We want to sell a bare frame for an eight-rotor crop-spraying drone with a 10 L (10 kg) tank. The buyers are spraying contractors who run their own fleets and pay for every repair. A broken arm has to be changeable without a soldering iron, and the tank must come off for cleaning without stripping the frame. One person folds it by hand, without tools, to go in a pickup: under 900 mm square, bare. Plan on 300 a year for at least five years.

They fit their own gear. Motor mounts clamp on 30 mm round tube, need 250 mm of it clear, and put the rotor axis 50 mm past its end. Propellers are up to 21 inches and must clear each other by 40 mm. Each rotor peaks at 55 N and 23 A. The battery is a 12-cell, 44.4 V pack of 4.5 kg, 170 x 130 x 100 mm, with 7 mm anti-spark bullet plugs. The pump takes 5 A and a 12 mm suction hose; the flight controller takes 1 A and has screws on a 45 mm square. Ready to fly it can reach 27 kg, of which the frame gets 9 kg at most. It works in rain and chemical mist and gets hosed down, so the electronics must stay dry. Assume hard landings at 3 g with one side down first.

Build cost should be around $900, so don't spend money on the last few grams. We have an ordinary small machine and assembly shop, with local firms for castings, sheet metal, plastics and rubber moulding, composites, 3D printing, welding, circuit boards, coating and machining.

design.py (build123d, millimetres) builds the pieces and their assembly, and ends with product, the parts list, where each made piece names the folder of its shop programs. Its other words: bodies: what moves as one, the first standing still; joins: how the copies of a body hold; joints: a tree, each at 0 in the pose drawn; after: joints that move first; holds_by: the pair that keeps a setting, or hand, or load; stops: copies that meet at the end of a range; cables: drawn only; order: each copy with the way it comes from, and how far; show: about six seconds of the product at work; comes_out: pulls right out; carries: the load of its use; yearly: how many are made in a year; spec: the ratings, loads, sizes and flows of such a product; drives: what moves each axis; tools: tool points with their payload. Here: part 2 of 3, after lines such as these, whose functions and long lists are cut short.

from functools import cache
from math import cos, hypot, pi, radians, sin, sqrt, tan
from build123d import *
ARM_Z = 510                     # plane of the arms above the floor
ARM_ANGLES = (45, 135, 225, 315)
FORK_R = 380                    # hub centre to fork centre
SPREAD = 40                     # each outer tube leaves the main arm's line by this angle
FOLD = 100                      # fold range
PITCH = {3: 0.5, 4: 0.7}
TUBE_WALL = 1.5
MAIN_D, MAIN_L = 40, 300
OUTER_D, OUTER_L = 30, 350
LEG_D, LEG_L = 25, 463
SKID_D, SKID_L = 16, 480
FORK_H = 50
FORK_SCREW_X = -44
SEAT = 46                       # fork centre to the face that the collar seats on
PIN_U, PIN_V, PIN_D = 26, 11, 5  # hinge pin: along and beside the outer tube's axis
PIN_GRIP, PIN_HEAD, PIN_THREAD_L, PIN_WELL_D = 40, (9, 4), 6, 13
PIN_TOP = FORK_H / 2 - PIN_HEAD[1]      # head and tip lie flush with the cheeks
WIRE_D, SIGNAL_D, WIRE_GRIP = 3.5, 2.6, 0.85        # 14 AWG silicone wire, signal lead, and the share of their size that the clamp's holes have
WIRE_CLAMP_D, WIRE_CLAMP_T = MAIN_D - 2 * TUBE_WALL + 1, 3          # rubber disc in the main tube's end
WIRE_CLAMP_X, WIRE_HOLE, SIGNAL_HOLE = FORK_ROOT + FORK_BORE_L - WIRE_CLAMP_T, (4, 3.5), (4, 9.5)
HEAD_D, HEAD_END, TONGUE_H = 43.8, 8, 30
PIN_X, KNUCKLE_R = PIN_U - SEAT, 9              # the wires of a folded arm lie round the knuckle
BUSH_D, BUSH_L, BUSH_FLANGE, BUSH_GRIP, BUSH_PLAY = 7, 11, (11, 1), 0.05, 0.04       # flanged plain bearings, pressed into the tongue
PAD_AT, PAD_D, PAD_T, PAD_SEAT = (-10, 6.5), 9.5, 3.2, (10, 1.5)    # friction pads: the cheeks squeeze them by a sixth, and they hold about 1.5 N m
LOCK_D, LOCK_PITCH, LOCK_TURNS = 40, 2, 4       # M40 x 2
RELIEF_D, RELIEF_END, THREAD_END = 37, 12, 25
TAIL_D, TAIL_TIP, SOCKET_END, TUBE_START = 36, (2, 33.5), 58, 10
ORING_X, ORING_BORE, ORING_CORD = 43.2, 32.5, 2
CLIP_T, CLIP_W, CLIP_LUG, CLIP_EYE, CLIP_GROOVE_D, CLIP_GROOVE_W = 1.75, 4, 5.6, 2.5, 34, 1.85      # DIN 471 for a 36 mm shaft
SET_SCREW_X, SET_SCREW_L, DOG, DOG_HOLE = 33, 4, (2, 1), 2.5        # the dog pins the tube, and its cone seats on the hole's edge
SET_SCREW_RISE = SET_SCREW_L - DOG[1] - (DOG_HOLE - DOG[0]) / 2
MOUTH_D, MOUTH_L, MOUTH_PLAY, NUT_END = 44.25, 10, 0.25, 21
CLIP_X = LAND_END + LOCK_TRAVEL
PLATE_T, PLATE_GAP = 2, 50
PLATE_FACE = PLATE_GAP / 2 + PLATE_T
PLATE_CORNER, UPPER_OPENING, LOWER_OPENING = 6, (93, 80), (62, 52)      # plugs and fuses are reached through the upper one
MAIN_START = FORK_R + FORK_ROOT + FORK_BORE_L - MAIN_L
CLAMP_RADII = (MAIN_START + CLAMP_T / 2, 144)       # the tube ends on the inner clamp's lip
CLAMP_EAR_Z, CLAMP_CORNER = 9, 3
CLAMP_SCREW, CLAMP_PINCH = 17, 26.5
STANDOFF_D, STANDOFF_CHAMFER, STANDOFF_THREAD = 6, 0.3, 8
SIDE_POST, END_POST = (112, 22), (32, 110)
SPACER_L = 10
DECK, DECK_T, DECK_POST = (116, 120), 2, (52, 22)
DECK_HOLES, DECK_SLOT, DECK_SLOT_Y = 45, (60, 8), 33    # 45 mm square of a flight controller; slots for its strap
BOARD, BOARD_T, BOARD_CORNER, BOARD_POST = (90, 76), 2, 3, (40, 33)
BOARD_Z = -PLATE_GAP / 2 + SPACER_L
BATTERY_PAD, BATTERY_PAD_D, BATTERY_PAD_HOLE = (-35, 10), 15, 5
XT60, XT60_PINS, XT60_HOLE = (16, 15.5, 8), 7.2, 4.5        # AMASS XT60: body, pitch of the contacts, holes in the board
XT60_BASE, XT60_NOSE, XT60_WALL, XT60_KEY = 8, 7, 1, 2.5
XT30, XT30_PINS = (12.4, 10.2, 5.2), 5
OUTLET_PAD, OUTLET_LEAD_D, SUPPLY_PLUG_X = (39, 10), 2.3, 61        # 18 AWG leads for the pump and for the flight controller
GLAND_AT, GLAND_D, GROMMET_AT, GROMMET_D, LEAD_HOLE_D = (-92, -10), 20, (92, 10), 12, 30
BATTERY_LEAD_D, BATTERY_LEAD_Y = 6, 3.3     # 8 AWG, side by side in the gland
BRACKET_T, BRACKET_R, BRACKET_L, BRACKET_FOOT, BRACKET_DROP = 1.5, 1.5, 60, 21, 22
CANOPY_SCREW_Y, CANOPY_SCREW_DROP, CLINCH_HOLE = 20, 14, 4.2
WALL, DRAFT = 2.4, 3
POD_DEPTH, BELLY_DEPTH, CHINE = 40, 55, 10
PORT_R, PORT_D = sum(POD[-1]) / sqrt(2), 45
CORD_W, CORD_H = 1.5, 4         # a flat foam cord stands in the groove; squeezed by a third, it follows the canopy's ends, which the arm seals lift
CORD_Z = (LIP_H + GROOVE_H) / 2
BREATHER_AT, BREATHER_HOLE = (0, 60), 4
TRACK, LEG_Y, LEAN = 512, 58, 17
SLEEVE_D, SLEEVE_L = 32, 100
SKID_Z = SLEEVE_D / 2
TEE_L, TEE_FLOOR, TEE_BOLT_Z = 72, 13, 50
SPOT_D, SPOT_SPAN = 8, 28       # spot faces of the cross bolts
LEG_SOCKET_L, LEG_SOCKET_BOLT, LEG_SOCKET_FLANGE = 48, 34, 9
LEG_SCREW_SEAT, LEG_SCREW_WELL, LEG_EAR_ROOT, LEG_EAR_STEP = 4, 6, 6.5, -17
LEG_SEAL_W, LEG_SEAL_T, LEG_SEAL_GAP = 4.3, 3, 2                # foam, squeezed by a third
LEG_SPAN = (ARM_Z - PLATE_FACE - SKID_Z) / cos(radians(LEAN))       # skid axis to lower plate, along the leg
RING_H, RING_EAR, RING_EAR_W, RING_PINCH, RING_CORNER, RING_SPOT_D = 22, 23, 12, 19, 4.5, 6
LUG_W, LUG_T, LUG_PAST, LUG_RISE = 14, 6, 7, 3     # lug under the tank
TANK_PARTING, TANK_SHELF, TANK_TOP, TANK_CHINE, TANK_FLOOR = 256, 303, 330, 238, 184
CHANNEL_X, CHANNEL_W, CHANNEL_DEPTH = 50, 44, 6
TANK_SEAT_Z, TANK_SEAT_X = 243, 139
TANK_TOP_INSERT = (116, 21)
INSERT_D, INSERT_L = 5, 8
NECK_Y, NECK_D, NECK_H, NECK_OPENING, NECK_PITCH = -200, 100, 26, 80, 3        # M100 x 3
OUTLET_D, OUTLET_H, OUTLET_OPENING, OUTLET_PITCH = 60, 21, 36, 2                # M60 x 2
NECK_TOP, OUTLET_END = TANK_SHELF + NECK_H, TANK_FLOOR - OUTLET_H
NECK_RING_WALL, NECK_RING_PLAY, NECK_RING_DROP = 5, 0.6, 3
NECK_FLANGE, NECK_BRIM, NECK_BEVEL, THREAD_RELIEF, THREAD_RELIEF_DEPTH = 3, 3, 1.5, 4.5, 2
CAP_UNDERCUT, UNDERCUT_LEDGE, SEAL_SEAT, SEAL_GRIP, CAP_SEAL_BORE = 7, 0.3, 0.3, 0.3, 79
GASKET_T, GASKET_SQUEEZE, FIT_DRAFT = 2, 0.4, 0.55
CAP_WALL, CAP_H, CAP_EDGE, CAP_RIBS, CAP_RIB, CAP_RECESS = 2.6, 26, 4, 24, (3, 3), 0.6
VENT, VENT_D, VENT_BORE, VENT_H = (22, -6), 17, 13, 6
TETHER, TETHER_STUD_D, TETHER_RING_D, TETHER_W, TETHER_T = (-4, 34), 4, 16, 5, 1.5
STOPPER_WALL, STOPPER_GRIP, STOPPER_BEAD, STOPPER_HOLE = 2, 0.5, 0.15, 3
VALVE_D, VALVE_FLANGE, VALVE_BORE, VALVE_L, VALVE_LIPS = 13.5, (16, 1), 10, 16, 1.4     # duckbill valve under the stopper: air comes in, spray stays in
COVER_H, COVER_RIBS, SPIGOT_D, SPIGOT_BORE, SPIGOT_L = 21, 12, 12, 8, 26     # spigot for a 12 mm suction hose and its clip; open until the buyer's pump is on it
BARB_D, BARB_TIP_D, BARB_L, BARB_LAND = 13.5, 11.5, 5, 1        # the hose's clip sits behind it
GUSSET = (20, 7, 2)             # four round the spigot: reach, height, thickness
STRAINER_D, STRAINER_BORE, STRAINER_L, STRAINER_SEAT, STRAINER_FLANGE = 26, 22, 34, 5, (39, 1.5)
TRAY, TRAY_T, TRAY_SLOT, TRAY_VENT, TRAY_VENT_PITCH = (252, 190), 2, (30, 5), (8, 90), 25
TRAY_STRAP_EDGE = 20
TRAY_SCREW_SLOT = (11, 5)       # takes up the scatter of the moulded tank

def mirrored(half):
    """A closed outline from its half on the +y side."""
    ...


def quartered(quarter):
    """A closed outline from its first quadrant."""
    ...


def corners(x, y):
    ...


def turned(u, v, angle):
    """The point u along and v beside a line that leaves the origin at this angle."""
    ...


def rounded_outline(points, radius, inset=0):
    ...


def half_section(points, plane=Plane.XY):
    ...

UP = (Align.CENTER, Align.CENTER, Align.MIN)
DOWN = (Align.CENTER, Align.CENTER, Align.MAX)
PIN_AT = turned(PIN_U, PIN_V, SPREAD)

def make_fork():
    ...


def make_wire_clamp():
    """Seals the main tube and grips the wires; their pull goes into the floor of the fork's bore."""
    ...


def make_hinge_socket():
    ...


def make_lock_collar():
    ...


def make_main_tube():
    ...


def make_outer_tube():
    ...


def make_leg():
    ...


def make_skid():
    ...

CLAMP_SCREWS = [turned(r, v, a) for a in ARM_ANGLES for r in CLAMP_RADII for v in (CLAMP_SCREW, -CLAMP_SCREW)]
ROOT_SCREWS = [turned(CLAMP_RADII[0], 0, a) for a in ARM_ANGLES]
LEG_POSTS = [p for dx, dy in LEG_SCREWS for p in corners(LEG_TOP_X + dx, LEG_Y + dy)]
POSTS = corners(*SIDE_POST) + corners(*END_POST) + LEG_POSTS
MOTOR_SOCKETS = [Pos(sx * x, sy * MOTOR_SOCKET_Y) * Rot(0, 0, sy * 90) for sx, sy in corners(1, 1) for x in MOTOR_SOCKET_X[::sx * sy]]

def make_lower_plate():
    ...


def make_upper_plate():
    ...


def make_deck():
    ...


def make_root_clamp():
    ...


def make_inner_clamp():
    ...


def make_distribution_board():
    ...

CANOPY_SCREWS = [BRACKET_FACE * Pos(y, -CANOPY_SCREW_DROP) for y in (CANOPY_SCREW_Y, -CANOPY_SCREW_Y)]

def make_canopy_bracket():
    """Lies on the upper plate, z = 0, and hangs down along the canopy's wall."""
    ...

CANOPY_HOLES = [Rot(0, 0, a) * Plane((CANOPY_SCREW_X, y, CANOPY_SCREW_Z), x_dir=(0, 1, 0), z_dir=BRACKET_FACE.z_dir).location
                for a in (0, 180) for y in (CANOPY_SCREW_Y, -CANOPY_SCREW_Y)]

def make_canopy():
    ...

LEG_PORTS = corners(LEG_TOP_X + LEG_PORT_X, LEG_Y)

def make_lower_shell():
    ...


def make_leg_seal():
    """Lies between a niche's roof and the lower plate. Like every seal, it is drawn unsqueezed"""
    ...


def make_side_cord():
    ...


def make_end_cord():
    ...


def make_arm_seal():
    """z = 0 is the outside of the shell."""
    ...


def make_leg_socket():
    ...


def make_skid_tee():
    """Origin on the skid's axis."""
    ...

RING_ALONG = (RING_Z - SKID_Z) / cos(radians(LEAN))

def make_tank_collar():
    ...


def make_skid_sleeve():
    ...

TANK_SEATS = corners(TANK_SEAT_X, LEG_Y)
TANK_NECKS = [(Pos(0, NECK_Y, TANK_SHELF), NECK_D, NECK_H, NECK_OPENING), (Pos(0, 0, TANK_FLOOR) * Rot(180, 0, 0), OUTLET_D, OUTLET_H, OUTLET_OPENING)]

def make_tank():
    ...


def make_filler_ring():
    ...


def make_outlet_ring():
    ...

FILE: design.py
def cap_hollow(bore, pitch, height):
    """The thread, and behind it the undercut that keeps the seal; it ends on a ledge, clear of the seal's seat."""
    with BuildPart() as hollow:
        Cylinder(bore / 2 - 0.54 * pitch, UNDERCUT_LEDGE, align=DOWN)
        with Locations((0, 0, -UNDERCUT_LEDGE)):
            Cylinder(bore / 2, height - CAP_WALL - UNDERCUT_LEDGE, align=DOWN)
            Cylinder((bore + SEAL_SEAT) / 2, CAP_UNDERCUT - UNDERCUT_LEDGE, align=DOWN)
    return hollow.part


def screw_cap(bore, pitch, height, ribs):
    """A ribbed cup, its mouth down; z = 0 is the inside of its top."""
    with BuildPart() as cap:
        with Locations((0, 0, CAP_WALL - height)):
            Cone(bore / 2 + CAP_WALL + height * tan(radians(1)), bore / 2 + CAP_WALL, height, align=UP)
        fillet(cap.edges().sort_by(Axis.Z)[-1], CAP_EDGE - 1)
        with BuildSketch(Plane.XY.offset(CAP_WALL - height)):
            with PolarLocations(bore / 2 + CAP_WALL + 1, ribs):
                RectangleRounded(CAP_RIB[0] + 1, CAP_RIB[1], 1)
        extrude(amount=height - CAP_EDGE, taper=1)
        add(cap_hollow(bore, pitch, height), mode=Mode.SUBTRACT)
    return cap.part


def vent_hole():
    """The vent, and the shallow recess inside the seal's seat."""
    with BuildPart() as hole:
        Cone(CAP_SEAL_BORE / 2 - 1, CAP_SEAL_BORE / 2 - 2, CAP_RECESS, align=UP)
        with Locations(VENT):
            Cone(VENT_BORE / 2 + 0.15, VENT_BORE / 2, CAP_WALL + VENT_H, align=UP)
    return hole.part


def make_filler_cap():
    with BuildPart() as cap:
        add(screw_cap(NECK_D, NECK_PITCH, CAP_H, CAP_RIBS))
        with Locations((*VENT, CAP_WALL)):
            Cone(VENT_D / 2 + VENT_H * tan(radians(FIT_DRAFT)), VENT_D / 2, VENT_H, align=UP)
        with Locations((*TETHER, CAP_WALL)):
            Cylinder(TETHER_STUD_D / 2, 2 * TETHER_T, align=UP)
        for at, d, top in ((VENT, VENT_D, VENT_H), (TETHER, TETHER_STUD_D, 2 * TETHER_T)):      # beads that keep the stopper on
            with Locations((*at, CAP_WALL + top)):
                Cone(d / 2 + STOPPER_BEAD, d / 2, 1, align=DOWN)
        add(vent_hole(), mode=Mode.SUBTRACT)
    return cap.part


TETHER_L = hypot(TETHER[0] - VENT[0], TETHER[1] - VENT[1])
STOPPER_DEPTH = VENT_H + VALVE_FLANGE[1]


def make_vent_stopper():
    """Origin on the vent's axis, the tether along x."""
    with BuildPart() as stopper:
        with BuildSketch():
            Rectangle(TETHER_L, TETHER_W, align=(Align.MIN, Align.CENTER))
            with Locations((TETHER_L, 0)):
                Circle(TETHER_RING_D / 2)
                Circle((TETHER_STUD_D - STOPPER_GRIP) / 2, mode=Mode.SUBTRACT)
        extrude(amount=TETHER_T)
        Cone(VENT_D / 2 + STOPPER_WALL + 0.5, VENT_D / 2 + STOPPER_WALL, STOPPER_DEPTH + STOPPER_WALL, align=UP)
        fillet(stopper.edges().sort_by(Axis.Z)[-1], 1.5)
        Cylinder((VENT_D - STOPPER_GRIP) / 2, STOPPER_DEPTH, align=UP, mode=Mode.SUBTRACT)
        Hole(STOPPER_HOLE / 2)
    return stopper.part


def spigot_hole():
    with BuildPart() as hole:
        Cone(SPIGOT_BORE / 2 + 0.25, SPIGOT_BORE / 2, CAP_WALL + SPIGOT_L, align=UP)
    return hole.part


# Heights and diameters of the spigot, from its tip
SPIGOT = [(CAP_WALL + z, d) for z, d in ((SPIGOT_L, BARB_TIP_D), (SPIGOT_L - BARB_L + BARB_LAND, BARB_D), (SPIGOT_L - BARB_L, BARB_D), (SPIGOT_L - BARB_L, SPIGOT_D),
                                         (GUSSET[1], SPIGOT_D), (GUSSET[1], BARB_D + 0.6), (0, BARB_D + 0.8))]


def make_outlet_cover():
    reach, height, thickness = GUSSET
    with BuildPart() as gussets:
        with BuildSketch(Plane.XY.offset(CAP_WALL)):
            Rectangle(3 * reach, thickness)
            Rectangle(thickness, 3 * reach)
        extrude(amount=height, taper=1)
        with Locations((0, 0, CAP_WALL)):
            Cone(reach, 0, height, align=UP, mode=Mode.INTERSECT)
    with BuildPart() as cover:
        add(screw_cap(OUTLET_D, OUTLET_PITCH, COVER_H, COVER_RIBS))
        revolve(half_section([(0, CAP_WALL), *[(d / 2, z) for z, d in SPIGOT[::-1]], (0, CAP_WALL + SPIGOT_L)], Plane.XZ), Axis.Z)
        add(gussets.part)
        Cone(STRAINER_BORE / 2, STRAINER_BORE / 2 + STRAINER_SEAT * tan(radians(FIT_DRAFT)), STRAINER_SEAT, align=DOWN)
        Cone(STRAINER_BORE / 2 - 1.4, STRAINER_BORE / 2 - 1.6, STRAINER_SEAT, align=DOWN, mode=Mode.SUBTRACT)
        add(spigot_hole(), mode=Mode.SUBTRACT)
    return cover.part


def ring(outside, bore, thickness):
    with BuildPart() as part:
        Cylinder(outside / 2, thickness, align=UP)
        Hole(bore / 2)
    return part.part


def make_cap_seal():
    return ring(NECK_D + SEAL_SEAT + SEAL_GRIP, CAP_SEAL_BORE, GASKET_T)


def make_outlet_seal():
    return ring(OUTLET_D + SEAL_SEAT + SEAL_GRIP, STRAINER_FLANGE[0] + 1, GASKET_T)


TRAY_STRAPS = corners(CHANNEL_X, TRAY[1] / 2 - TRAY_STRAP_EDGE)


def make_battery_plate():
    with BuildPart() as plate:
        with BuildSketch():
            add(rounded_outline(quartered([(TRAY[0] / 2, 35), (TRAY[0] / 2 - 35, TRAY[1] / 2)]), 2 * PLATE_CORNER))
            with Locations(*TRAY_STRAPS):
                SlotOverall(*TRAY_SLOT, mode=Mode.SUBTRACT)
            with GridLocations(TRAY_VENT_PITCH, 0, 7, 1):
                SlotOverall(*TRAY_VENT[::-1], rotation=90, mode=Mode.SUBTRACT)
            with Locations(*corners(*TANK_TOP_INSERT)):
                SlotOverall(*TRAY_SCREW_SLOT, mode=Mode.SUBTRACT)
        extrude(amount=TRAY_T)
    return plate.part


# ================================================================ bought parts
SCREW_HEADS = {"ISO4762": {3: (5.5, 3, 2.5), 4: (7, 4, 3)}, "ISO7380": {3: (5.7, 1.65, 2), 4: (7.6, 2.2, 2.5)}}    # across, high, key
LOCKNUTS = {3: (5.5, 2.4, 4), 4: (7, 3.2, 5)}      # across flats, hexagon, overall


def key_socket(key, top, depth):
    with BuildPart() as socket:
        with BuildSketch(Plane.XY.offset(top)):
            RegularPolygon(key / 2, 6, major_radius=False)
        extrude(amount=-depth)
    return socket.part


def screw(standard, d, length):
    across, high, key = SCREW_HEADS[standard][d]
    with BuildPart() as part:
        Cylinder(d / 2, length, align=DOWN)
        chamfer(part.edges().sort_by(Axis.Z)[0], 0.12 * d)
        if standard == "ISO4762":
            Cylinder(across / 2, high, align=UP)
            chamfer(part.edges().sort_by(Axis.Z)[-1], 0.08 * d)
        else:
            with BuildSketch(Plane.XZ):
                with BuildLine():
                    Polyline((0.6 * key, high), (0, high), (0, 0), (across / 2, 0), (across / 2, 0.15 * high))
                    RadiusArc((0.6 * key, high), (across / 2, 0.15 * high), 0.55 * across)
                make_face()
            revolve(axis=Axis.Z)
        add(key_socket(key, high, 0.55 * high), mode=Mode.SUBTRACT)
    return part.part


def locknut(d):
    flats, hexagon, overall = LOCKNUTS[d]
    with BuildPart() as nut:
        with BuildSketch():
            RegularPolygon(flats / 2, 6, major_radius=False)
        extrude(amount=hexagon)
        with Locations((0, 0, hexagon)):
            Cone(0.47 * flats, 0.4 * flats, overall - hexagon, align=UP)
        Hole(d / 2)
    return nut.part


def make_set_screw():
    with BuildPart() as part:
        Cylinder(3 / 2, SET_SCREW_L - DOG[1], align=DOWN)
        chamfer(part.edges().sort_by(Axis.Z)[0], (3 - DOG[0]) / 2)
        Cylinder(DOG[0] / 2, SET_SCREW_L, align=DOWN)
        add(key_socket(1.5, 0, 1.5), mode=Mode.SUBTRACT)
    return part.part


def make_hinge_pin():
    """Socket shoulder screw, shoulder 5 f9."""
    with BuildPart() as pin:
        Cylinder(PIN_HEAD[0] / 2, PIN_HEAD[1], align=UP)
        chamfer(pin.edges().sort_by(Axis.Z)[-1], 0.4)
        Cylinder((PIN_D - 0.03) / 2, PIN_GRIP, align=DOWN)
        chamfer(pin.edges().sort_by(Axis.Z)[0], 0.3)
        Cylinder(4 / 2, PIN_GRIP + PIN_THREAD_L, align=DOWN)
        add(key_socket(2.5, PIN_HEAD[1], 2.5), mode=Mode.SUBTRACT)
    return pin.part


def make_o_ring():
    with BuildPart() as o_ring:
        Torus((ORING_BORE + ORING_CORD) / 2, ORING_CORD / 2)
    return o_ring.part


def make_circlip():
    bore = CLIP_GROOVE_D / 2
    with BuildPart() as circlip:
        with BuildSketch():
            with Locations((-CLIP_W / 4, 0)):
                Circle(bore + 0.75 * CLIP_W)
            with Locations(*mirrored([turned(bore + CLIP_LUG / 2, 0, 13)])):
                Circle(CLIP_LUG / 2 - 0.1)
                Circle(CLIP_EYE / 2, mode=Mode.SUBTRACT)
            Circle(bore, mode=Mode.SUBTRACT)
            Rectangle(CLIP_GROOVE_D, 4, align=(Align.MIN, Align.CENTER), mode=Mode.SUBTRACT)
        extrude(amount=CLIP_T)
    return circlip.part


def make_hinge_bush():
    """z = 0 is the underside of its flange."""
    with BuildPart() as bush:
        Cylinder((BUSH_D + BUSH_GRIP) / 2, BUSH_L - BUSH_FLANGE[1], align=DOWN)
        chamfer(bush.edges().sort_by(Axis.Z)[0], 0.3)
        Cylinder(BUSH_FLANGE[0] / 2, BUSH_FLANGE[1], align=UP)
        with Locations((0, 0, BUSH_FLANGE[1])):
            CounterSinkHole((PIN_D + BUSH_PLAY) / 2, PIN_D / 2 + 0.3, BUSH_L, 90)
    return bush.part


def make_friction_pad():
    with BuildPart() as pad:
        Cylinder(PAD_D / 2, PAD_T, align=UP)
        fillet(pad.edges().sort_by(Axis.Z)[-1], 0.6)
    return pad.part


def make_standoff():
    with BuildPart() as standoff:
        Cylinder(STANDOFF_D / 2, PLATE_GAP, align=UP)
        chamfer(standoff.edges().filter_by(GeomType.CIRCLE), STANDOFF_CHAMFER)
        with Locations(Plane.XY.offset(PLATE_GAP), Plane.YX):
            Cylinder(3 / 2, STANDOFF_THREAD, align=DOWN, mode=Mode.SUBTRACT)
            Cylinder((3 - PITCH[3]) / 2, STANDOFF_THREAD + 2, align=DOWN, mode=Mode.SUBTRACT)
    return standoff.part


def make_spacer():
    with BuildPart() as spacer:
        Cylinder(STANDOFF_D / 2, SPACER_L, align=UP)
        chamfer(spacer.edges().filter_by(GeomType.CIRCLE), STANDOFF_CHAMFER)
        Hole(3 / 2)
    return spacer.part


def make_vent_valve():
    """A duckbill that hangs by its flange, z = 0; it is drawn shut."""
    barrel = VALVE_L / 2
    with BuildPart() as valve:
        for d, length, lips, mode in ((VALVE_D, VALVE_L, VALVE_LIPS, Mode.ADD), (VALVE_BORE, VALVE_L - 2, 0.2, Mode.SUBTRACT)):
            with BuildPart(mode=mode):
                Cylinder(d / 2, length, align=DOWN)
                bill = [(-d, 0), (-d, -barrel), (-d / 2, -barrel), (-lips / 2, -length), (lips / 2, -length), (d / 2, -barrel), (d, -barrel), (d, 0)]
                extrude(half_section(bill, Plane.XZ), amount=d, both=True, mode=Mode.INTERSECT)
        add(ring(VALVE_FLANGE[0], VALVE_BORE, VALVE_FLANGE[1]))
    return valve.part


def make_clinch_nut():
    with BuildPart() as nut:
        Cylinder(6.3 / 2, 1.5, align=UP)
        Cylinder(CLINCH_HOLE / 2, 0.9, align=DOWN)
        Hole(3 / 2)
    return nut.part


def make_insert():
    """Its knurl is not drawn"""
    with BuildPart() as insert:
        Cylinder(INSERT_D / 2, INSERT_L, align=DOWN)
        Hole(4 / 2)
    return insert.part


def make_lead_grommet():
    """Closed by a membrane, until the pump's lead is pushed through."""
    with BuildPart() as grommet:
        Cylinder(GROMMET_D / 2 + 2.5, 2, align=DOWN)
        Cylinder(GROMMET_D / 2 + 0.3, WALL, align=UP)
        with Locations((0, 0, WALL)):
            Cone(GROMMET_D / 2 + 1, GROMMET_D / 2 - 0.5, 2.5, align=UP)
        Cylinder(GROMMET_D / 2 - 2, 2 * WALL + 1, align=UP, mode=Mode.SUBTRACT)
    return grommet.part


GLAND_THREAD_L, GLAND_H, GLAND_NUT_H = 9, 26, 6


def hexagon(flats, height):
    with BuildPart() as part:
        with BuildSketch():
            RegularPolygon(flats / 2, 6, major_radius=False)
        extrude(amount=height)
    return part.part


def make_lead_gland():
    """Cable gland M20 x 1.5 with a sealing insert for two leads; z = 0 is its sealing face."""
    with BuildPart() as gland:
        Cylinder(GLAND_D / 2, GLAND_THREAD_L, align=DOWN)
        Cylinder(22 / 2, GLAND_H, align=UP)
        fillet(gland.edges().sort_by(Axis.Z)[-1], 4)
        add([hexagon(24, 4), Pos(0, 0, 9) * hexagon(24, 10)])
        with Locations((0, BATTERY_LEAD_Y), (0, -BATTERY_LEAD_Y)):
            Hole(BATTERY_LEAD_D / 2)
    return gland.part


def make_gland_nut():
    with BuildPart() as nut:
        add(hexagon(26, GLAND_NUT_H))
        Hole(GLAND_D / 2)
    return nut.part


def make_breather_patch():
    with BuildPart() as patch:
        Cylinder(12.7 / 2, 0.3, align=UP)
    return patch.part


def make_skid_plug():
    """Its ribs are not drawn"""
    with BuildPart() as plug:
        Cylinder(SKID_D / 2, 3, align=UP)
        fillet(plug.edges().sort_by(Axis.Z)[-1], 2)
        Cylinder(SKID_D / 2 - TUBE_WALL, 12, align=DOWN)
        Cylinder(SKID_D / 2 - 2 * TUBE_WALL, 12, align=DOWN, mode=Mode.SUBTRACT)
    return plug.part


def make_strainer():
    """Its flange is shut in under the neck's end. Only the cage is drawn, not the mesh in its windows"""
    with BuildPart() as strainer:
        Cylinder(STRAINER_FLANGE[0] / 2, STRAINER_FLANGE[1], align=UP)
        Cylinder(STRAINER_D / 2, STRAINER_L, align=UP)
        Cylinder(STRAINER_BORE / 2, STRAINER_L - 2, align=UP, mode=Mode.SUBTRACT)
        with Locations((0, 0, STRAINER_SEAT + 1)):
            with PolarLocations(STRAINER_D / 2, 6):
                Box(STRAINER_D / 3, 8, STRAINER_L - STRAINER_SEAT - 5, align=UP, mode=Mode.SUBTRACT)
    return strainer.part


def keyed_socket(size, pitch, contact):
    """A two-pole socket on its wires, its mouth toward +x; a bevelled corner keys it."""
    length, width, high = size
    with BuildPart() as plug:
        Box(length, width, high, align=(Align.MIN, Align.CENTER, Align.CENTER))
        chamfer(plug.edges().filter_by(Axis.X).group_by(Axis.Y)[-1].sort_by(Axis.Z)[-1], 0.3 * high)
        with Locations(*[Plane.YZ.offset(length) * Pos(y, 0) for y in (pitch / 2, -pitch / 2)]):
            Hole(contact / 2, length / 2)
    return plug.part


def make_motor_plug():
    return keyed_socket(XT60, XT60_PINS, 3.5)


def make_supply_plug():
    return keyed_socket(XT30, XT30_PINS, 2)


def xt60_outline(inset):
    """The two bevelled corners lie at the minus contact, toward +x."""
    with BuildSketch() as outline:
        Rectangle(XT60[1] - 2 * inset, XT60[2] - 2 * inset)
        chamfer(outline.vertices().group_by(Axis.X)[-1], XT60_KEY - inset / 2)
    return outline.sketch


def make_board_socket():
    """XT60 socket for a board, whose top is z = 0."""
    with BuildPart() as socket:
        extrude(xt60_outline(0), amount=XT60_BASE)
        extrude(xt60_outline(XT60_WALL), amount=XT60_BASE + XT60_NOSE)
        with GridLocations(XT60_PINS, 0, 2, 1):
            Cylinder(XT60_HOLE / 2 - 0.1, BOARD_T + 1.5, align=DOWN)
            with Locations((0, 0, XT60_BASE)):
                Cylinder(3.5 / 2, XT60_NOSE, align=UP, mode=Mode.SUBTRACT)
    return socket.part


def make_arm_plug():
    """XT60 plug, its mouth down at z = 0."""
    with BuildPart() as plug:
        extrude(xt60_outline(0), amount=XT60[0])
        extrude(xt60_outline(XT60_WALL), amount=XT60_NOSE, mode=Mode.SUBTRACT)
        with Locations((0, 0, 1)):
            with GridLocations(XT60_PINS, 0, 2, 1):
                Cylinder(3.5 / 2, XT60_NOSE, align=UP)
    return plug.part


SIGNAL_PLUG, SIGNAL_SHROUD = (14, 8, 2.6), (18, 10.5, 4)


def make_signal_plug():
    """Three-pole servo plug, its mouth toward +x; a bevelled edge keys it."""
    with BuildPart() as plug:
        Box(*SIGNAL_PLUG, align=(Align.MIN, Align.CENTER, Align.CENTER))
        chamfer(plug.edges().filter_by(Axis.X).group_by(Axis.Y)[-1].sort_by(Axis.Z)[-1], 0.7)
        with Locations(*[Plane.YZ.offset(SIGNAL_PLUG[0]) * Pos(k * 2.54, 0) for k in (-1, 0, 1)]):
            Hole(1 / 2, 6)
    return plug.part


def make_signal_pins():
    """The shrouded pin half, which takes a motor controller's servo plug; its mouth toward +x."""
    length, width, high = SIGNAL_PLUG
    with BuildPart() as plug:
        Box(*SIGNAL_SHROUD, align=(Align.MIN, Align.CENTER, Align.CENTER))
        with BuildSketch(Plane.YZ.offset(SIGNAL_SHROUD[0])) as mouth:
            Rectangle(width + 0.2, high + 0.2)
            chamfer(mouth.vertices().group_by(Axis.X)[-1].sort_by(Axis.Y)[-1], 0.7)
        extrude(amount=-length / 2, mode=Mode.SUBTRACT)
        with Locations(*[(SIGNAL_SHROUD[0] - 1.5, k * 2.54) for k in (-1, 0, 1)]):
            Box(length / 2, 0.64, 0.64, align=(Align.MAX, Align.CENTER, Align.CENTER))
    return plug.part


def make_battery_plug(pin):
    """A sleeved 7 mm bullet (AS150), hanging from its lead at z = 0. Plus is a pin and minus a socket, so they can't be swapped.
    The tip of the plus pin is insulated, and charges the capacitors through a resistor before the main contact closes."""
    with BuildPart() as plug:
        Cylinder(11 / 2, 30, align=DOWN)
        chamfer(plug.edges().sort_by(Axis.Z)[-1], 2)
        with Locations(Plane.YX.offset(30)):
            Hole((9.2 if pin else 7) / 2, 14)
        if pin:
            Cylinder(7 / 2, 29, align=DOWN)
    return plug.part


# ================================================================ places
HUB = Pos(0, 0, ARM_Z)
OVER = Rot(180, 0, 0)
ALONG_X = Rot(0, 90, 0)         # turns z into x
ARMS = [HUB * Rot(0, 0, a) for a in ARM_ANGLES]
FORKS = [arm * Pos(FORK_R, 0, 0) for arm in ARMS]
BRANCHES = [(fork, side) for fork in FORKS for side in (1, -1)]
LINES = [fork * Rot(0, 0, side * SPREAD) * Pos(SEAT, 0, 0) for fork, side in BRANCHES]      # x along the outer tube, z up
SOCKETS = [line if side > 0 else line * OVER for line, (_, side) in zip(LINES, BRANCHES)]   # y toward the pin
PINS = [fork * Pos(PIN_AT[0], side * PIN_AT[1], 0) for fork, side in BRANCHES]
# The four inner clamps first; each outer clamp's narrow side faces the legs
CLAMPS = [arm * Pos(r, 0, 0) * Rot(0, 0, flip * (k % 2)) * Rot(90, 90, 0) for r, flip in zip(CLAMP_RADII, (0, 180)) for k, arm in enumerate(ARMS)]
FACES = (Pos(), OVER)           # upper and lower
SIDES = [Rot(0, 0, a) for a in (0, 180)]
LEGS = [side * Pos(TRACK / 2, y, SKID_Z) * Rot(0, -LEAN, 0) for side in SIDES for y in (LEG_Y, -LEG_Y)]
SKID_ENDS = [side * Pos(TRACK / 2, way * SKID_L / 2, SKID_Z) * Rot(-90 * way, 0, 0) for side in SIDES for way in (1, -1)]
RINGS = [leg * Pos(0, 0, RING_ALONG) for leg in LEGS]
GEAR_BOLTS = [leg * Pos(0, 0, z) * ALONG_X for z in (LEG_SPAN - LEG_SOCKET_BOLT, TEE_BOLT_Z, 0) for leg in LEGS]
BRACKETS = [HUB * side * Pos(0, 0, PLATE_FACE) for side in SIDES]
CAP = Pos(0, NECK_Y, NECK_TOP + GASKET_T - GASKET_SQUEEZE)
COVER = Pos(0, 0, OUTLET_END - GASKET_T + GASKET_SQUEEZE) * OVER
SHELL_WASHER_T, TRAY_WASHER_T = 0.5, 0.8
DECK_Z = PLATE_FACE + SPACER_L
# The plugs lie in the outer tube's mouth, where a finger draws them out
PLUG_END = TUBE_START + OUTER_L - 1
PLUG_X, PLUG_Z = PLUG_END - XT60[0], XT60[2] / 2 - sqrt((OUTER_D / 2 - TUBE_WALL) ** 2 - (XT60[1] / 2) ** 2)
SIGNAL_X, SIGNAL_Z = PLUG_END - SIGNAL_SHROUD[0], PLUG_Z + (XT60[2] + SIGNAL_SHROUD[2]) / 2 + 1
# The signal leads come round the deck's edge, in the order of the branches; their plugs lie there for the flight controller
DECK_PLUGS = [HUB * Pos(sx * x, sy * (DECK_SLOT_Y + 19), DECK_Z + DECK_T + SIGNAL_PLUG[2] / 2) * Rot(0, 0, -90 * sy) for sx, sy in corners(1, 1) for x in (6, 16)[::sx * sy]]
BOARD_SOCKETS = [HUB * Pos(0, 0, BOARD_Z + BOARD_T) * place for place in MOTOR_SOCKETS]
# The pump's, then the flight controller's: they lie on the upper plate beside the deck
SUPPLY_PLUGS = [HUB * Pos(SUPPLY_PLUG_X, side * OUTLET_PAD[1], PLATE_FACE) * turn * Pos(0, 0, side * XT30[2] / 2) for side, turn in zip((1, -1), FACES)]
BATTERY_PLUGS = {"plus": (-92, -30, 373), "minus": (-102, -28, 415)}


def above(points, z):
    return [HUB * Pos(x, y, z) for x, y in points]


def below(points, z):
    return [HUB * Pos(x, y, z) * OVER for x, y in points]


def spot(place, *point):
    return list((place * Pos(*point)).position)


def way(place, *direction):
    return list((place * Pos(*direction)).position - place.position)


if __name__ == "__main__":
    m3x6, m3x8, m3x10, m3x12 = (screw("ISO4762", 3, length) for length in (6, 8, 10, 12))
    inner_clamp, board_socket, arm_plug, supply_plug = make_inner_clamp(), make_board_socket(), make_arm_plug(), make_supply_plug()
    clamp, standoff, spacer, bracket, seal = make_root_clamp(), make_standoff(), make_spacer(), make_canopy_bracket(), make_arm_seal()
    main_tube, fork, socket, collar, outer_tube = make_main_tube(), make_fork(), make_hinge_socket(), make_lock_collar(), make_outer_tube()
    pin, pin_nut, bush, pad, o_ring = make_hinge_pin(), locknut(4), make_hinge_bush(), make_friction_pad(), make_o_ring()
    clip, set_screw, motor_plug, signal_plug, signal_pins = make_circlip(), make_set_screw(), make_motor_plug(), make_signal_plug(), make_signal_pins()
    leg_socket, leg, tee, tank_collar = make_leg_socket(), make_leg(), make_skid_tee(), make_tank_collar()
    skid, sleeve, skid_plug, gear_bolt, gear_nut = make_skid(), make_skid_sleeve(), make_skid_plug(), screw("ISO4762", 3, 35), locknut(3)
    pinch_screw, root_screw, fork_screw = screw("ISO4762", 4, 16), screw("ISO7380", 4, 10), screw("ISO7380", 4, 8)
    tank_screw, tray_screw, canopy_screw = screw("ISO4762", 4, 12), screw("ISO7380", 4, 10), screw("ISO7380", 3, 8)
    side_cord, end_cord, clinch_nut, insert = make_side_cord(), make_end_cord(), make_clinch_nut(), make_insert()
    wire_clamp, cord_z = make_wire_clamp(), Pos(0, 0, CORD_Z)
    leg_seal, shell_washer, tray_washer = make_leg_seal(), ring(7, 3.2, SHELL_WASHER_T), ring(9, 4.3, TRAY_WASHER_T)
    tether = Vector(*TETHER) - Vector(*VENT)

    assembly = Compound(children=[
        HUB * Pos(0, 0, -PLATE_FACE) * make_lower_plate(),  # Lower plate-1
        HUB * Pos(0, 0, PLATE_GAP / 2) * make_upper_plate(),  # Upper plate-1
        HUB * Pos(0, 0, DECK_Z) * make_deck(),  # Electronics deck-1
        HUB * Pos(0, 0, BOARD_Z) * make_distribution_board(),  # Distribution board-1
        *[place * board_socket for place in BOARD_SOCKETS],  # Board socket
        *[place * Pos(0, 0, XT60_BASE) * arm_plug for place in BOARD_SOCKETS],  # Arm plug
        *[place * supply_plug for place in SUPPLY_PLUGS],  # Supply plug
        *[place * inner_clamp for place in CLAMPS[:4]],  # Inner clamp
        *[place * clamp for place in CLAMPS[4:]],  # Root clamp
        *[place * Plane((CLAMP_PINCH, CLAMP_EAR_Z, 0), z_dir=(0, 1, 0)).location * pinch_screw for place in CLAMPS],  # Pinch screw
        *[place * root_screw for place in below(ROOT_SCREWS, -PLATE_FACE) + above(ROOT_SCREWS, PLATE_FACE)],  # Root screw
        *[place * standoff for place in above(POSTS, -PLATE_GAP / 2)],  # Standoff
        *[place * spacer for place in above(corners(*BOARD_POST), -PLATE_GAP / 2) + above(corners(*DECK_POST), PLATE_FACE)],  # Spacer
        *[place * m3x6 for place in above(corners(*BOARD_POST), BOARD_Z + BOARD_T) + above(corners(*DECK_POST), DECK_Z + DECK_T)],  # Spacer screw
        *[place * m3x6 for place in below(corners(*BOARD_POST), -PLATE_FACE) + below(corners(*DECK_POST), PLATE_GAP / 2)],  # Spacer screw
        *[place * m3x8 for place in below(CLAMP_SCREWS + corners(*SIDE_POST), -PLATE_FACE)],  # Plate screw
        *[place * m3x8 for place in above(CLAMP_SCREWS + corners(*END_POST) + LEG_POSTS, PLATE_FACE)],  # Plate screw
        *[place * m3x10 for place in below(corners(*END_POST), -PLATE_FACE - WALL - SHELL_WASHER_T) + above(corners(*SIDE_POST), PLATE_FACE + BRACKET_T)],  # Post screw
        *[place * m3x12 for place in below(LEG_POSTS, -PLATE_FACE - LEG_SCREW_SEAT)],  # Leg socket screw
        HUB * make_lower_shell(),  # Lower shell-1
        HUB * Pos(*GROMMET_AT, -POD_DEPTH) * make_lead_grommet(),  # Lead grommet-1
        HUB * Pos(*GLAND_AT, WALL - POD_DEPTH) * make_lead_gland(),  # Lead gland-1
        HUB * Pos(*GLAND_AT, -POD_DEPTH - GLAND_NUT_H) * make_gland_nut(),  # Gland nut-1
        HUB * Pos(*BREATHER_AT, WALL - BELLY_DEPTH) * make_breather_patch(),  # Breather patch-1
        *[place * leg_seal for place in above(LEG_PORTS, -PLATE_FACE - LEG_SEAL_GAP)],  # Leg seal
        *[place * shell_washer for place in below(corners(*END_POST), -PLATE_FACE - WALL) + [HUB * hole for hole in CANOPY_HOLES]],  # Shell washer
        *[HUB * side * cord_z * side_cord for side in SIDES],  # Side cord
        *[HUB * side * cord_z * end_cord for side in SIDES],  # End cord
        *[arm * Pos(PORT_R, 0, 0) * ALONG_X * seal for arm in ARMS],  # Arm seal
        *[place * bracket for place in BRACKETS],  # Canopy bracket
        *[place * hole * Pos(0, 0, -BRACKET_T) * OVER * clinch_nut for place in BRACKETS for hole in CANOPY_SCREWS],  # Clinch nut
        HUB * make_canopy(),  # Canopy-1
        *[HUB * hole * Pos(0, 0, SHELL_WASHER_T) * canopy_screw for hole in CANOPY_HOLES],  # Canopy screw
        *[arm * Pos(MAIN_START, 0, 0) * main_tube for arm in ARMS],  # Main tube
        *[place * fork for place in FORKS],  # Fork
        *[place * Plane.YZ.offset(WIRE_CLAMP_X).location * wire_clamp for place in FORKS],  # Wire clamp
        *[place * face * Pos(FORK_SCREW_X, 0, FORK_H / 2) * fork_screw for place in FORKS for face in FACES],  # Fork screw
        *[place * Pos(0, 0, PIN_TOP) * pin for place in PINS],  # Hinge pin
        *[place * Pos(0, 0, PIN_TOP - PIN_GRIP) * OVER * pin_nut for place in PINS],  # Hinge nut
        *[place * face * Pos(0, 0, TONGUE_H / 2) * bush for place in PINS for face in FACES],  # Hinge bush
        *[line * Pos(PAD_AT[0], side * PAD_AT[1], 0) * face * Pos(0, 0, TONGUE_H / 2 - PAD_SEAT[1]) * pad for line, (_, side) in zip(LINES, BRANCHES) for face in FACES],  # Friction pad
        *[place * socket for place in SOCKETS],  # Hinge socket
        *[place * Pos(TUBE_START, 0, 0) * outer_tube for place in SOCKETS],  # Outer tube
        *[place * face * Pos(SET_SCREW_X, 0, OUTER_D / 2 + SET_SCREW_RISE) * set_screw for place in LINES for face in FACES],  # Tube set screw
        *[place * Rot(90, 0, 0) * Pos(0, 0, LEG_D / 2 + SET_SCREW_RISE) * set_screw for place in RINGS],  # Tube set screw
        *[place * Pos(ORING_X, 0, 0) * ALONG_X * o_ring for place in SOCKETS],  # Collar O-ring
        *[place * Pos(CLIP_X, 0, 0) * ALONG_X * clip for place in SOCKETS],  # Circlip
        *[place * collar for place in LINES],  # Lock collar
        *[place * Pos(PLUG_X, 0, PLUG_Z) * motor_plug for place in LINES],  # Motor plug
        *[line * Pos(SIGNAL_X, 0, SIGNAL_Z) * signal_pins for line in LINES],  # Signal pin plug
        *[place * signal_plug for place in DECK_PLUGS],  # Signal plug
        Pos(*BATTERY_PLUGS["plus"]) * make_battery_plug(pin=True),  # Red battery plug-1
        Pos(*BATTERY_PLUGS["minus"]) * make_battery_plug(pin=False),  # Black battery plug-1
        *[place * Pos(0, 0, LEG_SPAN) * leg_socket for place in LEGS],  # Leg socket
        *[place * Pos(0, 0, TEE_FLOOR) * Rot(0, -90, 0) * leg for place in LEGS],  # Leg
        *[place * tee for place in LEGS],  # Skid tee
        *[side * Pos(TRACK / 2, 0, SKID_Z) * Rot(0, 90 - LEAN, 0) * Rot(0, 0, 90) * Pos(-SKID_L / 2, 0, 0) * skid for side in SIDES],  # Skid

        *[place * Pos(0, 0, -SLEEVE_L) * sleeve for place in SKID_ENDS],  # Skid sleeve
        *[place * skid_plug for place in SKID_ENDS],  # Skid plug
        *[place * Pos(0, 0, SPOT_SPAN / 2) * gear_bolt for place in GEAR_BOLTS],  # Gear bolt
        *[place * OVER * Pos(0, 0, SPOT_SPAN / 2) * gear_nut for place in GEAR_BOLTS],  # Gear nut
        *[place * tank_collar for place in RINGS],  # Tank collar
        *[place * Pos(RING_PINCH, -RING_EAR_W / 2, z) * Rot(90, 0, 0) * m3x12 for place in RINGS for z in (RING_H / 4, -RING_H / 4)],  # Collar screw
        make_tank(),  # Tank-1
        TANK_NECKS[0][0] * make_filler_ring(),  # Filler ring-1
        TANK_NECKS[1][0] * make_outlet_ring(),  # Outlet ring-1
        *[Pos(x, y, TANK_SEAT_Z) * OVER * insert for x, y in TANK_SEATS],  # Tank insert
        *[Pos(x, y, TANK_TOP) * insert for x, y in corners(*TANK_TOP_INSERT)],  # Tank insert
        *[Pos(x, y, TANK_SEAT_Z - LUG_T) * OVER * tank_screw for x, y in TANK_SEATS],  # Tank screw
        Pos(0, 0, TANK_TOP) * make_battery_plate(),  # Battery plate-1
        *[Pos(x, y, TANK_TOP + TRAY_T) * tray_washer for x, y in corners(*TANK_TOP_INSERT)],  # Battery plate washer
        *[Pos(x, y, TANK_TOP + TRAY_T + TRAY_WASHER_T) * tray_screw for x, y in corners(*TANK_TOP_INSERT)],  # Battery plate screw
        CAP * make_filler_cap(),  # Filler cap-1
        CAP * Pos(0, 0, -GASKET_T) * make_cap_seal(),  # Cap seal-1
        CAP * Pos(*VENT, CAP_WALL + VENT_H) * make_vent_valve(),  # Vent valve-1
        CAP * Plane((*VENT, CAP_WALL), x_dir=tether).location * make_vent_stopper(),  # Vent stopper-1
        COVER * make_outlet_cover(),  # Outlet cover-1
        COVER * Pos(0, 0, -GASKET_T) * make_outlet_seal(),  # Outlet seal-1
        COVER * OVER * make_strainer(),  # Strainer-1
    ])


# ================================================================ product
def copies(name, first, last=None):
    return [f"{name}-{k}" for k in range(first, (last or first) + 1)]


def put(names, direction=(0, 0, 1), travel=40):
    return {"put": [names] if isinstance(names, str) else names, "from": list(direction), "travel": travel}


def made(folder, material, finish, **more):
    return {"folder": folder, "material": material, "finish": finish, **more}


def thread(male, d, pitch, start, end):
    return [{"male": male, "d": d, "pitch": pitch, "from": start, "to": end}]


def tube(d, length, grams):
    return {"bought": f"roll-wrapped carbon fibre tube {d} x {d - 2 * TUBE_WALL:g}, cut to {length} and drilled", "material": "carbon fibre",
            "finish": "#2b2a2a plastic", "grams": grams}


def steel(name):
    return {"bought": name, "material": "stainless steel 304", "finish": "stainless steel"}


ALLOY, BLACK, RED = "aluminium 6061-T6", "#242424 anodised", "#d8262c plastic"
HUB_SHEET = "aluminium 7075-T6"
LAMINATE = "phenolic laminate"
DOWNWARD = (0, 0, -1)
EIGHT = range(1, 9)


def outer_arm_steps(n):
    line = LINES[n - 1]
    out = way(line, 1, 0, 0)
    return {"group": f"outer arm {n}", "steps": [
        {"put": [f"Hinge socket-{n}"]}, put(f"Outer tube-{n}", out, 60),
        put(f"Tube set screw-{2 * n - 1}", travel=15), put(f"Tube set screw-{2 * n}", DOWNWARD, 15),
        *[put([f"Hinge bush-{k}", f"Friction pad-{k}"], direction, 15) for k, direction in ((2 * n - 1, (0, 0, 1)), (2 * n, DOWNWARD))],
        put(f"Collar O-ring-{n}", out, 350), put(f"Lock collar-{n}", out, 380), put(f"Circlip-{n}", out, 340)]}


def hinge_steps(n):
    out = way(LINES[n - 1], 1, 0, 0)
    return [outer_arm_steps(n), put(f"@outer arm {n}", out, 60), put(f"Hinge pin-{n}", travel=55), put(f"Hinge nut-{n}", DOWNWARD, 15)]


def arm_steps(k):
    out = way(ARMS[k - 1], 1, 0, 0)
    return [{"group": f"arm {k}", "steps": [{"put": [f"Main tube-{k}"]}, put(f"Wire clamp-{k}", out, 10), put(f"Fork-{k}", out, 60),
                                            put(f"Fork screw-{2 * k - 1}", travel=15), put(f"Fork screw-{2 * k}", DOWNWARD, 15),
                                            *hinge_steps(2 * k - 1), *hinge_steps(2 * k), put(f"Arm seal-{k}", way(ARMS[k - 1], -1, 0, 0), 110)]},
            put(f"@arm {k}", out, 120)]


def bolt_steps(n):
    return [put(f"Gear bolt-{n}", way(GEAR_BOLTS[n - 1], 0, 0, 1), 45), put(f"Gear nut-{n}", way(GEAR_BOLTS[n - 1], 0, 0, -1), 12)]


def leg_steps(k):
    down = way(LEGS[k - 1], 0, 0, -1)
    return [put(f"Leg-{k}", down, 60), *bolt_steps(k), put(f"Tank collar-{k}", down, 260),
            put([f"Tube set screw-{16 + k}", *copies("Collar screw", 2 * k - 1, 2 * k)], way(LEGS[k - 1], 0, -1, 0), 20)]


def skid_steps(k):
    legs = (2 * k - 1, 2 * k)
    steps = [step for n in legs for step in (put(f"Skid tee-{n}", way(LEGS[n - 1], 0, 0, -1), 70), *bolt_steps(4 + n))]
    steps += [put(f"Skid-{k}", (0, -1, 0), 340), *[step for n in legs for step in bolt_steps(8 + n)]]
    return steps + [put(f"{name}-{n}", way(SKID_ENDS[n - 1], 0, 0, 1), 110) for n in legs for name in ("Skid sleeve", "Skid plug")]


def bracket_steps(k):
    return [{"group": f"bracket {k}", "steps": [{"put": [f"Canopy bracket-{k}"]},
                                                put(copies("Clinch nut", 2 * k - 1, 2 * k), way(BRACKETS[k - 1] * CANOPY_SCREWS[0], 0, 0, -1), 10)]},
            put(f"@bracket {k}")]


# Supply: one rail, 44.4 V (50.4 V full) from the buyer's 12-cell pack, 86 A in hover and 190 A for some seconds.
# It comes in on two anti-spark plugs (150 A without a break, 200 A for some seconds) and 8 AWG leads, gripped by the gland.
# Motors: eight XT60 sockets on the board, and from each a 14 AWG pair (10 A in hover, 23 A peak) to an XT60 socket in the outer tube,
# where the motor's controller plugs in. A signal lead runs from there to the deck. As on such aircraft, the motors' rail has no fuse.
# Pump: 5 A, through a fuse of its own (T 8 A, breaks 1500 A) and 18 AWG leads to an XT30 socket beside the deck.
# Flight controller: 1 A, through another fuse (T 3.15 A) to another XT30 socket, so that no fault of the pump cuts it.
# The bare frame has no motor, brake, sensor or stop button: pulling a battery plug cuts the rail.
WIRE = {"plus": "red plastic", "minus": "black rubber"}
# Spare wire lies coiled in the outer tube: about 120 mm, of which a full fold takes 20, and the rest brings the plugs out
COIL_X, COIL_R, COIL_PITCH, COIL_TURNS = 80, 10.5, 56, 4
BRAID_T, BRAID_END = 0.3, 30        # each wire crosses its hinge in a braided polyester sleeve
# Each wire's hole in the wire clamp, its height at the knuckle, and the quarter at which its coil begins
LOOM = {"plus": (WIRE_HOLE, 0.5, 0), "minus": ((WIRE_HOLE[0], -WIRE_HOLE[1]), -4.5, 3), "signal": (SIGNAL_HOLE, 5, 1)}


def over_hinge(n, wire):
    """A wire's way from the wire clamp along the knuckle's flank into the outer tube."""
    (fork, side), line, ((y, z), height, _) = BRANCHES[n - 1], LINES[n - 1], LOOM[wire]
    flank = side * (PIN_V - KNUCKLE_R - WIRE_D)
    return [["frame", spot(fork, WIRE_CLAMP_X + WIRE_CLAMP_T + 1, side * y, z), way(fork, 1, 0, 0)],
            *[[f"outer arm {n}", spot(line, x, flank, height), way(line, 1, 0, 0)] for x in (PIN_X, BRAID_END)]]


def along_arm(n, wire, end):
    """A wire's way through the wire clamp, over the hinge and round its coil to the plug."""
    (fork, side), line, ((y, z), _, start), body = BRANCHES[n - 1], LINES[n - 1], LOOM[wire], f"outer arm {n}"
    coil = [line * Pos(COIL_X + k * COIL_PITCH / 4, 0, 0) * Rot(90 * (start + k), 0, 0) for k in range(4 * COIL_TURNS + 1)]
    return [["frame", spot(fork, WIRE_CLAMP_X - 2, side * y, z), way(fork, 1, 0, 0)], *over_hinge(n, wire),
            *[[body, spot(place, 0, COIL_R, 0), way(place, COIL_PITCH, 0, 2 * pi * COIL_R)] for place in coil], [body, spot(line, *end), way(line, 1, 0, 0)]]


def motor_wire(n, pole):
    side, arm, up = BRANCHES[n - 1][1], ARMS[(n - 1) // 2], {"plus": 1, "minus": -1}[pole]
    v, z, bend, out = side * (WIRE_HOLE[0] + 2), up * WIRE_HOLE[1], 3.2 * WIRE_D, way(arm, 1, 0, 0)
    plug = Vector(spot(BOARD_SOCKETS[n - 1], -up * XT60_PINS / 2, 0, XT60_BASE + XT60[0]))
    return {"d": WIRE_D, "finish": WIRE[pole], "through": [
        ["frame", list(plug), [0, 0, 1]], ["frame", list(plug + bend * Vector(*out[:2], 1)), out], ["frame", spot(arm, MAIN_START + 25, v, z), out],
        *along_arm(n, pole, (PLUG_X, -up * XT60_PINS / 2, PLUG_Z))]}


def signal_lead(n):
    side, arm, plug = BRANCHES[n - 1][1], ARMS[(n - 1) // 2], DECK_PLUGS[n - 1]
    bend, under, edge = 3.2 * SIGNAL_D, -SIGNAL_PLUG[2] / 2 - DECK_T - SPACER_L + SIGNAL_D, -20
    inward, outward = way(plug, 1, 0, 0), way(plug, -1, 0, 0)
    return {"d": SIGNAL_D, "finish": "grey plastic", "through": [
        ["frame", spot(plug, 0, 0, 0), outward], ["frame", spot(plug, edge, 0, under + 2 * bend), outward], ["frame", spot(plug, edge - bend, 0, under + bend), [0, 0, -1]],
        ["frame", spot(plug, edge, 0, under), inward], ["frame", spot(plug, 12, 0, under), inward], ["frame", spot(plug, 12 + bend, 0, under - bend), [0, 0, -1]],
        ["frame", spot(arm, MAIN_START - 5, side * SIGNAL_HOLE[0], SIGNAL_HOLE[1] - 2 * WIRE_D), way(arm, 1, 0, 0)],
        ["frame", spot(arm, MAIN_START + 60, side * SIGNAL_HOLE[0], SIGNAL_HOLE[1]), way(arm, 1, 0, 0)],
        *along_arm(n, "signal", (SIGNAL_X, 0, SIGNAL_Z))]}


def hinge_sleeve(n, wire):
    return {"d": (SIGNAL_D if wire == "signal" else WIRE_D) + 2 * BRAID_T, "finish": "black plastic", "through": over_hinge(n, wire)}


def supply_lead(k, pole):
    plug, side, y = SUPPLY_PLUGS[k], (1, -1)[k], {"plus": -XT30_PINS / 2, "minus": XT30_PINS / 2}[pole]
    x, bend, z = OUTLET_PAD[0], 3.2 * OUTLET_LEAD_D, PLATE_FACE + XT30[2] / 2
    return {"d": OUTLET_LEAD_D, "finish": WIRE[pole], "through": [
        *[["frame", spot(HUB, x, side * (OUTLET_PAD[1] + y), height), [0, 0, 1]] for height in (BOARD_Z + BOARD_T, z - bend)],
        ["frame", spot(HUB, x + bend, side * (OUTLET_PAD[1] + y), z), [1, 0, 0]], ["frame", spot(plug, 0, y, 0), [1, 0, 0]]]}


def battery_lead(pole):
    side = {"plus": 1, "minus": -1}[pole]
    (x, y), (gland_x, gland_y) = BATTERY_PAD, GLAND_AT
    gland_y, top = gland_y + side * BATTERY_LEAD_Y, BOARD_Z + BOARD_T
    return {"d": BATTERY_LEAD_D, "finish": WIRE[pole], "through": [
        ["frame", spot(HUB, x, side * y, top), [0, 0, 1]], ["frame", spot(HUB, (x + gland_x) / 2, (side * y + gland_y) / 2, top + 27), [-1, -0.2, 0]],
        *[["frame", spot(HUB, gland_x, gland_y, WALL - POD_DEPTH + z), [0, 0, -1]] for z in (GLAND_H, -GLAND_THREAD_L - 2)],
        ["frame", list(BATTERY_PLUGS[pole]), [0, 0, -1]]]}


UNLOCKED, CAP_OFF = 360 * LOCK_TURNS, 360 * 8
STOWED = {f"fold {n}": FOLD if n % 2 else FOLD - 15 for n in EIGHT}     # each second tube lies outside its neighbour

product = {
    "name": "Agricultural spraying octocopter frame, 10 L, folding",
    "yearly": 300,
    "pieces": {
        "Lower plate": made("lower_plate", HUB_SHEET, BLACK),
        "Upper plate": made("upper_plate", HUB_SHEET, BLACK),
        "Electronics deck": made("electronics_deck", LAMINATE, "black plastic"),
        "Distribution board": made("distribution_board", "FR4", "green plastic"),
        "Root clamp": made("root_clamp", ALLOY, BLACK),
        "Inner clamp": made("inner_clamp", ALLOY, BLACK),
        "Canopy": made("canopy", "ASA", RED),
        "Lower shell": made("lower_shell", "ASA", RED),
        "Canopy bracket": made("canopy_bracket", "aluminium 5052-H32", BLACK),
        "Arm seal": made("arm_seal", "rubber EPDM", "black rubber"),
        "Leg seal": made("leg_seal", "foam", "#2e2c2c foam"),
        "Fork": made("fork", ALLOY, BLACK),
        "Wire clamp": made("wire_clamp", "rubber EPDM", "black rubber"),
        "Hinge socket": made("hinge_socket", ALLOY, BLACK, threads=thread(True, LOCK_D, LOCK_PITCH, [THREAD_END, 0, 0], [RELIEF_END, 0, 0])),
        "Lock collar": made("lock_collar", ALLOY, BLACK, threads=thread(False, LOCK_D, LOCK_PITCH, [MOUTH_L, 0, 0], [NUT_END, 0, 0])),
        "Leg socket": made("leg_socket", ALLOY, BLACK),
        "Skid tee": made("skid_tee", ALLOY, BLACK),
        "Tank collar": made("tank_collar", ALLOY, BLACK),
        "Skid sleeve": made("skid_sleeve", "foam", "#2e2c2c foam"),
        "Tank": made("tank", "HDPE", "white plastic"),
        "Filler ring": made("filler_ring", "HDPE", "white plastic",
                            threads=thread(True, NECK_D, NECK_PITCH, [0, 0, NECK_H - NECK_RING_DROP], [0, 0, NECK_FLANGE + THREAD_RELIEF])),
        "Outlet ring": made("outlet_ring", "HDPE", "white plastic",
                            threads=thread(True, OUTLET_D, OUTLET_PITCH, [0, 0, OUTLET_H - NECK_RING_DROP], [0, 0, NECK_FLANGE + THREAD_RELIEF])),
        "Battery plate": made("battery_plate", LAMINATE, "white plastic"),
        "Filler cap": made("filler_cap", "PP", "#2f9fe0 plastic", threads=thread(False, NECK_D, NECK_PITCH, [0, 0, CAP_WALL - CAP_H], [0, 0, -CAP_UNDERCUT])),
        "Vent stopper": made("vent_stopper", "TPE", "white plastic"),
        "Cap seal": made("cap_seal", "rubber EPDM", "black rubber"),
        "Outlet cover": made("outlet_cover", "PP", "black plastic", threads=thread(False, OUTLET_D, OUTLET_PITCH, [0, 0, CAP_WALL - COVER_H], [0, 0, -CAP_UNDERCUT])),
        "Outlet seal": made("outlet_seal", "rubber EPDM", "black rubber"),
        "Main tube": tube(MAIN_D, MAIN_L, 84),
        "Outer tube": tube(OUTER_D, OUTER_L, 74),
        "Leg": tube(LEG_D, LEG_L, 80),
        "Skid": tube(SKID_D, SKID_L, 51),
        "Hinge pin": {**steel("shoulder screw 5 x 40, thread M4 x 6, stainless"), "grams": 8, "threads": thread(True, 4, PITCH[4], [0, 0, -PIN_GRIP], [0, 0, -PIN_GRIP - PIN_THREAD_L])},
        "Hinge nut": steel("ISO10511 M4"),
        "Hinge bush": {"bought": f"flanged polymer plain bearing {PIN_D} x {BUSH_D} x {BUSH_L}, ISO 3547", "material": "PA6-GF30", "finish": "dark grey plastic", "grams": 0.4},
        "Friction pad": {"bought": f"self-adhesive polyurethane bumper {PAD_D} x {PAD_T}, 70 Shore A", "material": "rubber", "finish": "black rubber", "grams": 0.3},
        "Standoff": {"bought": f"round aluminium standoff M3, {STANDOFF_D} x {PLATE_GAP}", "material": ALLOY, "finish": "#a01c2c anodised", "grams": 3.4,
                     "threads": thread(False, 3, PITCH[3], [0, 0, 0], [0, 0, STANDOFF_THREAD]) + thread(False, 3, PITCH[3], [0, 0, PLATE_GAP], [0, 0, PLATE_GAP - STANDOFF_THREAD])},
        "Spacer": {"bought": f"round aluminium standoff M3, {STANDOFF_D} x {SPACER_L}", "material": ALLOY, "finish": "#a01c2c anodised", "grams": 0.6,
                   "threads": thread(False, 3, PITCH[3], [0, 0, 0], [0, 0, SPACER_L])},
        "Collar O-ring": {"bought": f"ORING {ORING_BORE}x{ORING_CORD}"},
        "Circlip": {**steel("circlip DIN 471 36 x 1.75, stainless"), "grams": 5},
        "Tube set screw": {**steel("set screw with dog point, ISO 4028, M3 x 4"), "grams": 0.15, "threads": thread(True, 3, PITCH[3], [0, 0, 0], [0, 0, DOG[1] - SET_SCREW_L])},
        # Every screw that has no locknut goes in with thread lock: liquid in metal, a dry nylon patch where it passes a shell or enters the tank
        "Fork screw": steel("ISO7380 M4x8"),
        "Root screw": steel("ISO7380 M4x10"),
        "Pinch screw": steel("ISO4762 M4x16"),
        "Spacer screw": steel("ISO4762 M3x6"),
        "Plate screw": steel("ISO4762 M3x8"),
        "Post screw": steel("ISO4762 M3x10"),
        "Leg socket screw": steel("ISO4762 M3x12"),     # class A2-70: a hard landing brings 370 MPa
        "Collar screw": steel("ISO4762 M3x12"),     # 0.5 N m, which the carbon leg bears
        "Gear bolt": steel("ISO4762 M3x35"),
        "Gear nut": steel("ISO10511 M3"),
        "Tank screw": steel("ISO4762 M4x12"),
        "Battery plate screw": steel("ISO7380 M4x10"),
        "Canopy screw": steel("ISO7380 M3x8"),
        "Clinch nut": {"bought": "CLINCH M3"},
        "Tank insert": {"bought": "INSERT M4x8"},
        "Shell washer": {"bought": "NYLON M3"},
        "Battery plate washer": steel("ISO7089 M4"),
        "Lead grommet": {"bought": "membrane grommet for a 12 mm hole", "material": "rubber EPDM", "finish": "black rubber", "grams": 1},
        "Lead gland": {"bought": "cable gland M20 x 1.5, IP68, insert for two 6 mm leads", "material": "PA6", "finish": "black plastic", "grams": 11,
                       "threads": thread(True, GLAND_D, 1.5, [0, 0, 0], [0, 0, -GLAND_THREAD_L])},
        "Gland nut": {"bought": "gland locknut M20 x 1.5", "material": "PA6", "finish": "black plastic", "grams": 2,
                      "threads": thread(False, GLAND_D, 1.5, [0, 0, 0], [0, 0, GLAND_NUT_H])},
        "Breather patch": {"bought": "self-adhesive membrane vent 12.7, IP67", "material": "polyester fabric", "finish": "white plastic", "grams": 0.1},
        "Side cord": {"bought": f"soft closed-cell EPDM foam cord, flat, {CORD_W} x {CORD_H}, cut to length", "material": "foam", "finish": "#2e2c2c foam", "grams": 0.3},
        "End cord": {"bought": f"soft closed-cell EPDM foam cord, flat, {CORD_W} x {CORD_H}, cut to length", "material": "foam", "finish": "#2e2c2c foam", "grams": 0.3},
        "Skid plug": {"bought": "ribbed tube plug 16 x 1.5", "material": "LDPE", "finish": "dark grey plastic", "grams": 1},
        "Strainer": {"bought": "flanged suction strainer 26 x 34, 100 mesh", "material": "PP", "finish": "white plastic", "grams": 4},
        "Motor plug": {"bought": "XT60 socket 60 A", "material": "PA6", "finish": "black plastic", "grams": 4},
        "Board socket": {"bought": "XT60 socket 60 A, upright, for a board", "material": "PA6", "finish": "yellow plastic", "grams": 3.5},
        "Arm plug": {"bought": "XT60 plug 60 A", "material": "PA6", "finish": "yellow plastic", "grams": 3.5},
        "Supply plug": {"bought": "XT30 socket 15 A", "material": "PA6", "finish": "yellow plastic", "grams": 1},
        "Signal plug": {"bought": "servo plug, 3 poles at 2.54", "material": "PA6", "finish": "black plastic", "grams": 0.5},
        "Signal pin plug": {"bought": "servo extension plug, 3 shrouded pins at 2.54", "material": "PA6", "finish": "black plastic", "grams": 0.8},
        "Red battery plug": {"bought": "AS150 anti-spark bullet pin 7 mm, with 5.6 ohm pre-charge tip, 150 A, 200 A peak, red sleeve", "material": "PA6", "finish": "red plastic", "grams": 8},
        "Black battery plug": {"bought": "AS150 bullet socket 7 mm, 150 A, 200 A peak, black sleeve", "material": "PA6", "finish": "black plastic", "grams": 7},
        "Vent valve": {"bought": f"flanged duckbill valve {VALVE_D} x {VALVE_L}, opens at 5 mbar", "material": "rubber FKM", "finish": "black rubber", "grams": 1.5},
    },
    "bodies": {
        "frame": ["Lower plate-1"],
        # The two plugs hang on their wires inside the tube, and are only carried along with it
        **{f"outer arm {n}": [f"Hinge socket-{n}", f"Outer tube-{n}", *copies("Tube set screw", 2 * n - 1, 2 * n), f"Collar O-ring-{n}",
                              f"Circlip-{n}", *copies("Hinge bush", 2 * n - 1, 2 * n), *copies("Friction pad", 2 * n - 1, 2 * n),
                              f"Motor plug-{n}", f"Signal pin plug-{n}"] for n in EIGHT},
        **{f"collar {n}": [f"Lock collar-{n}"] for n in EIGHT},
        "cap": ["Filler cap-1", "Cap seal-1", "Vent valve-1", "Vent stopper-1"],
    },
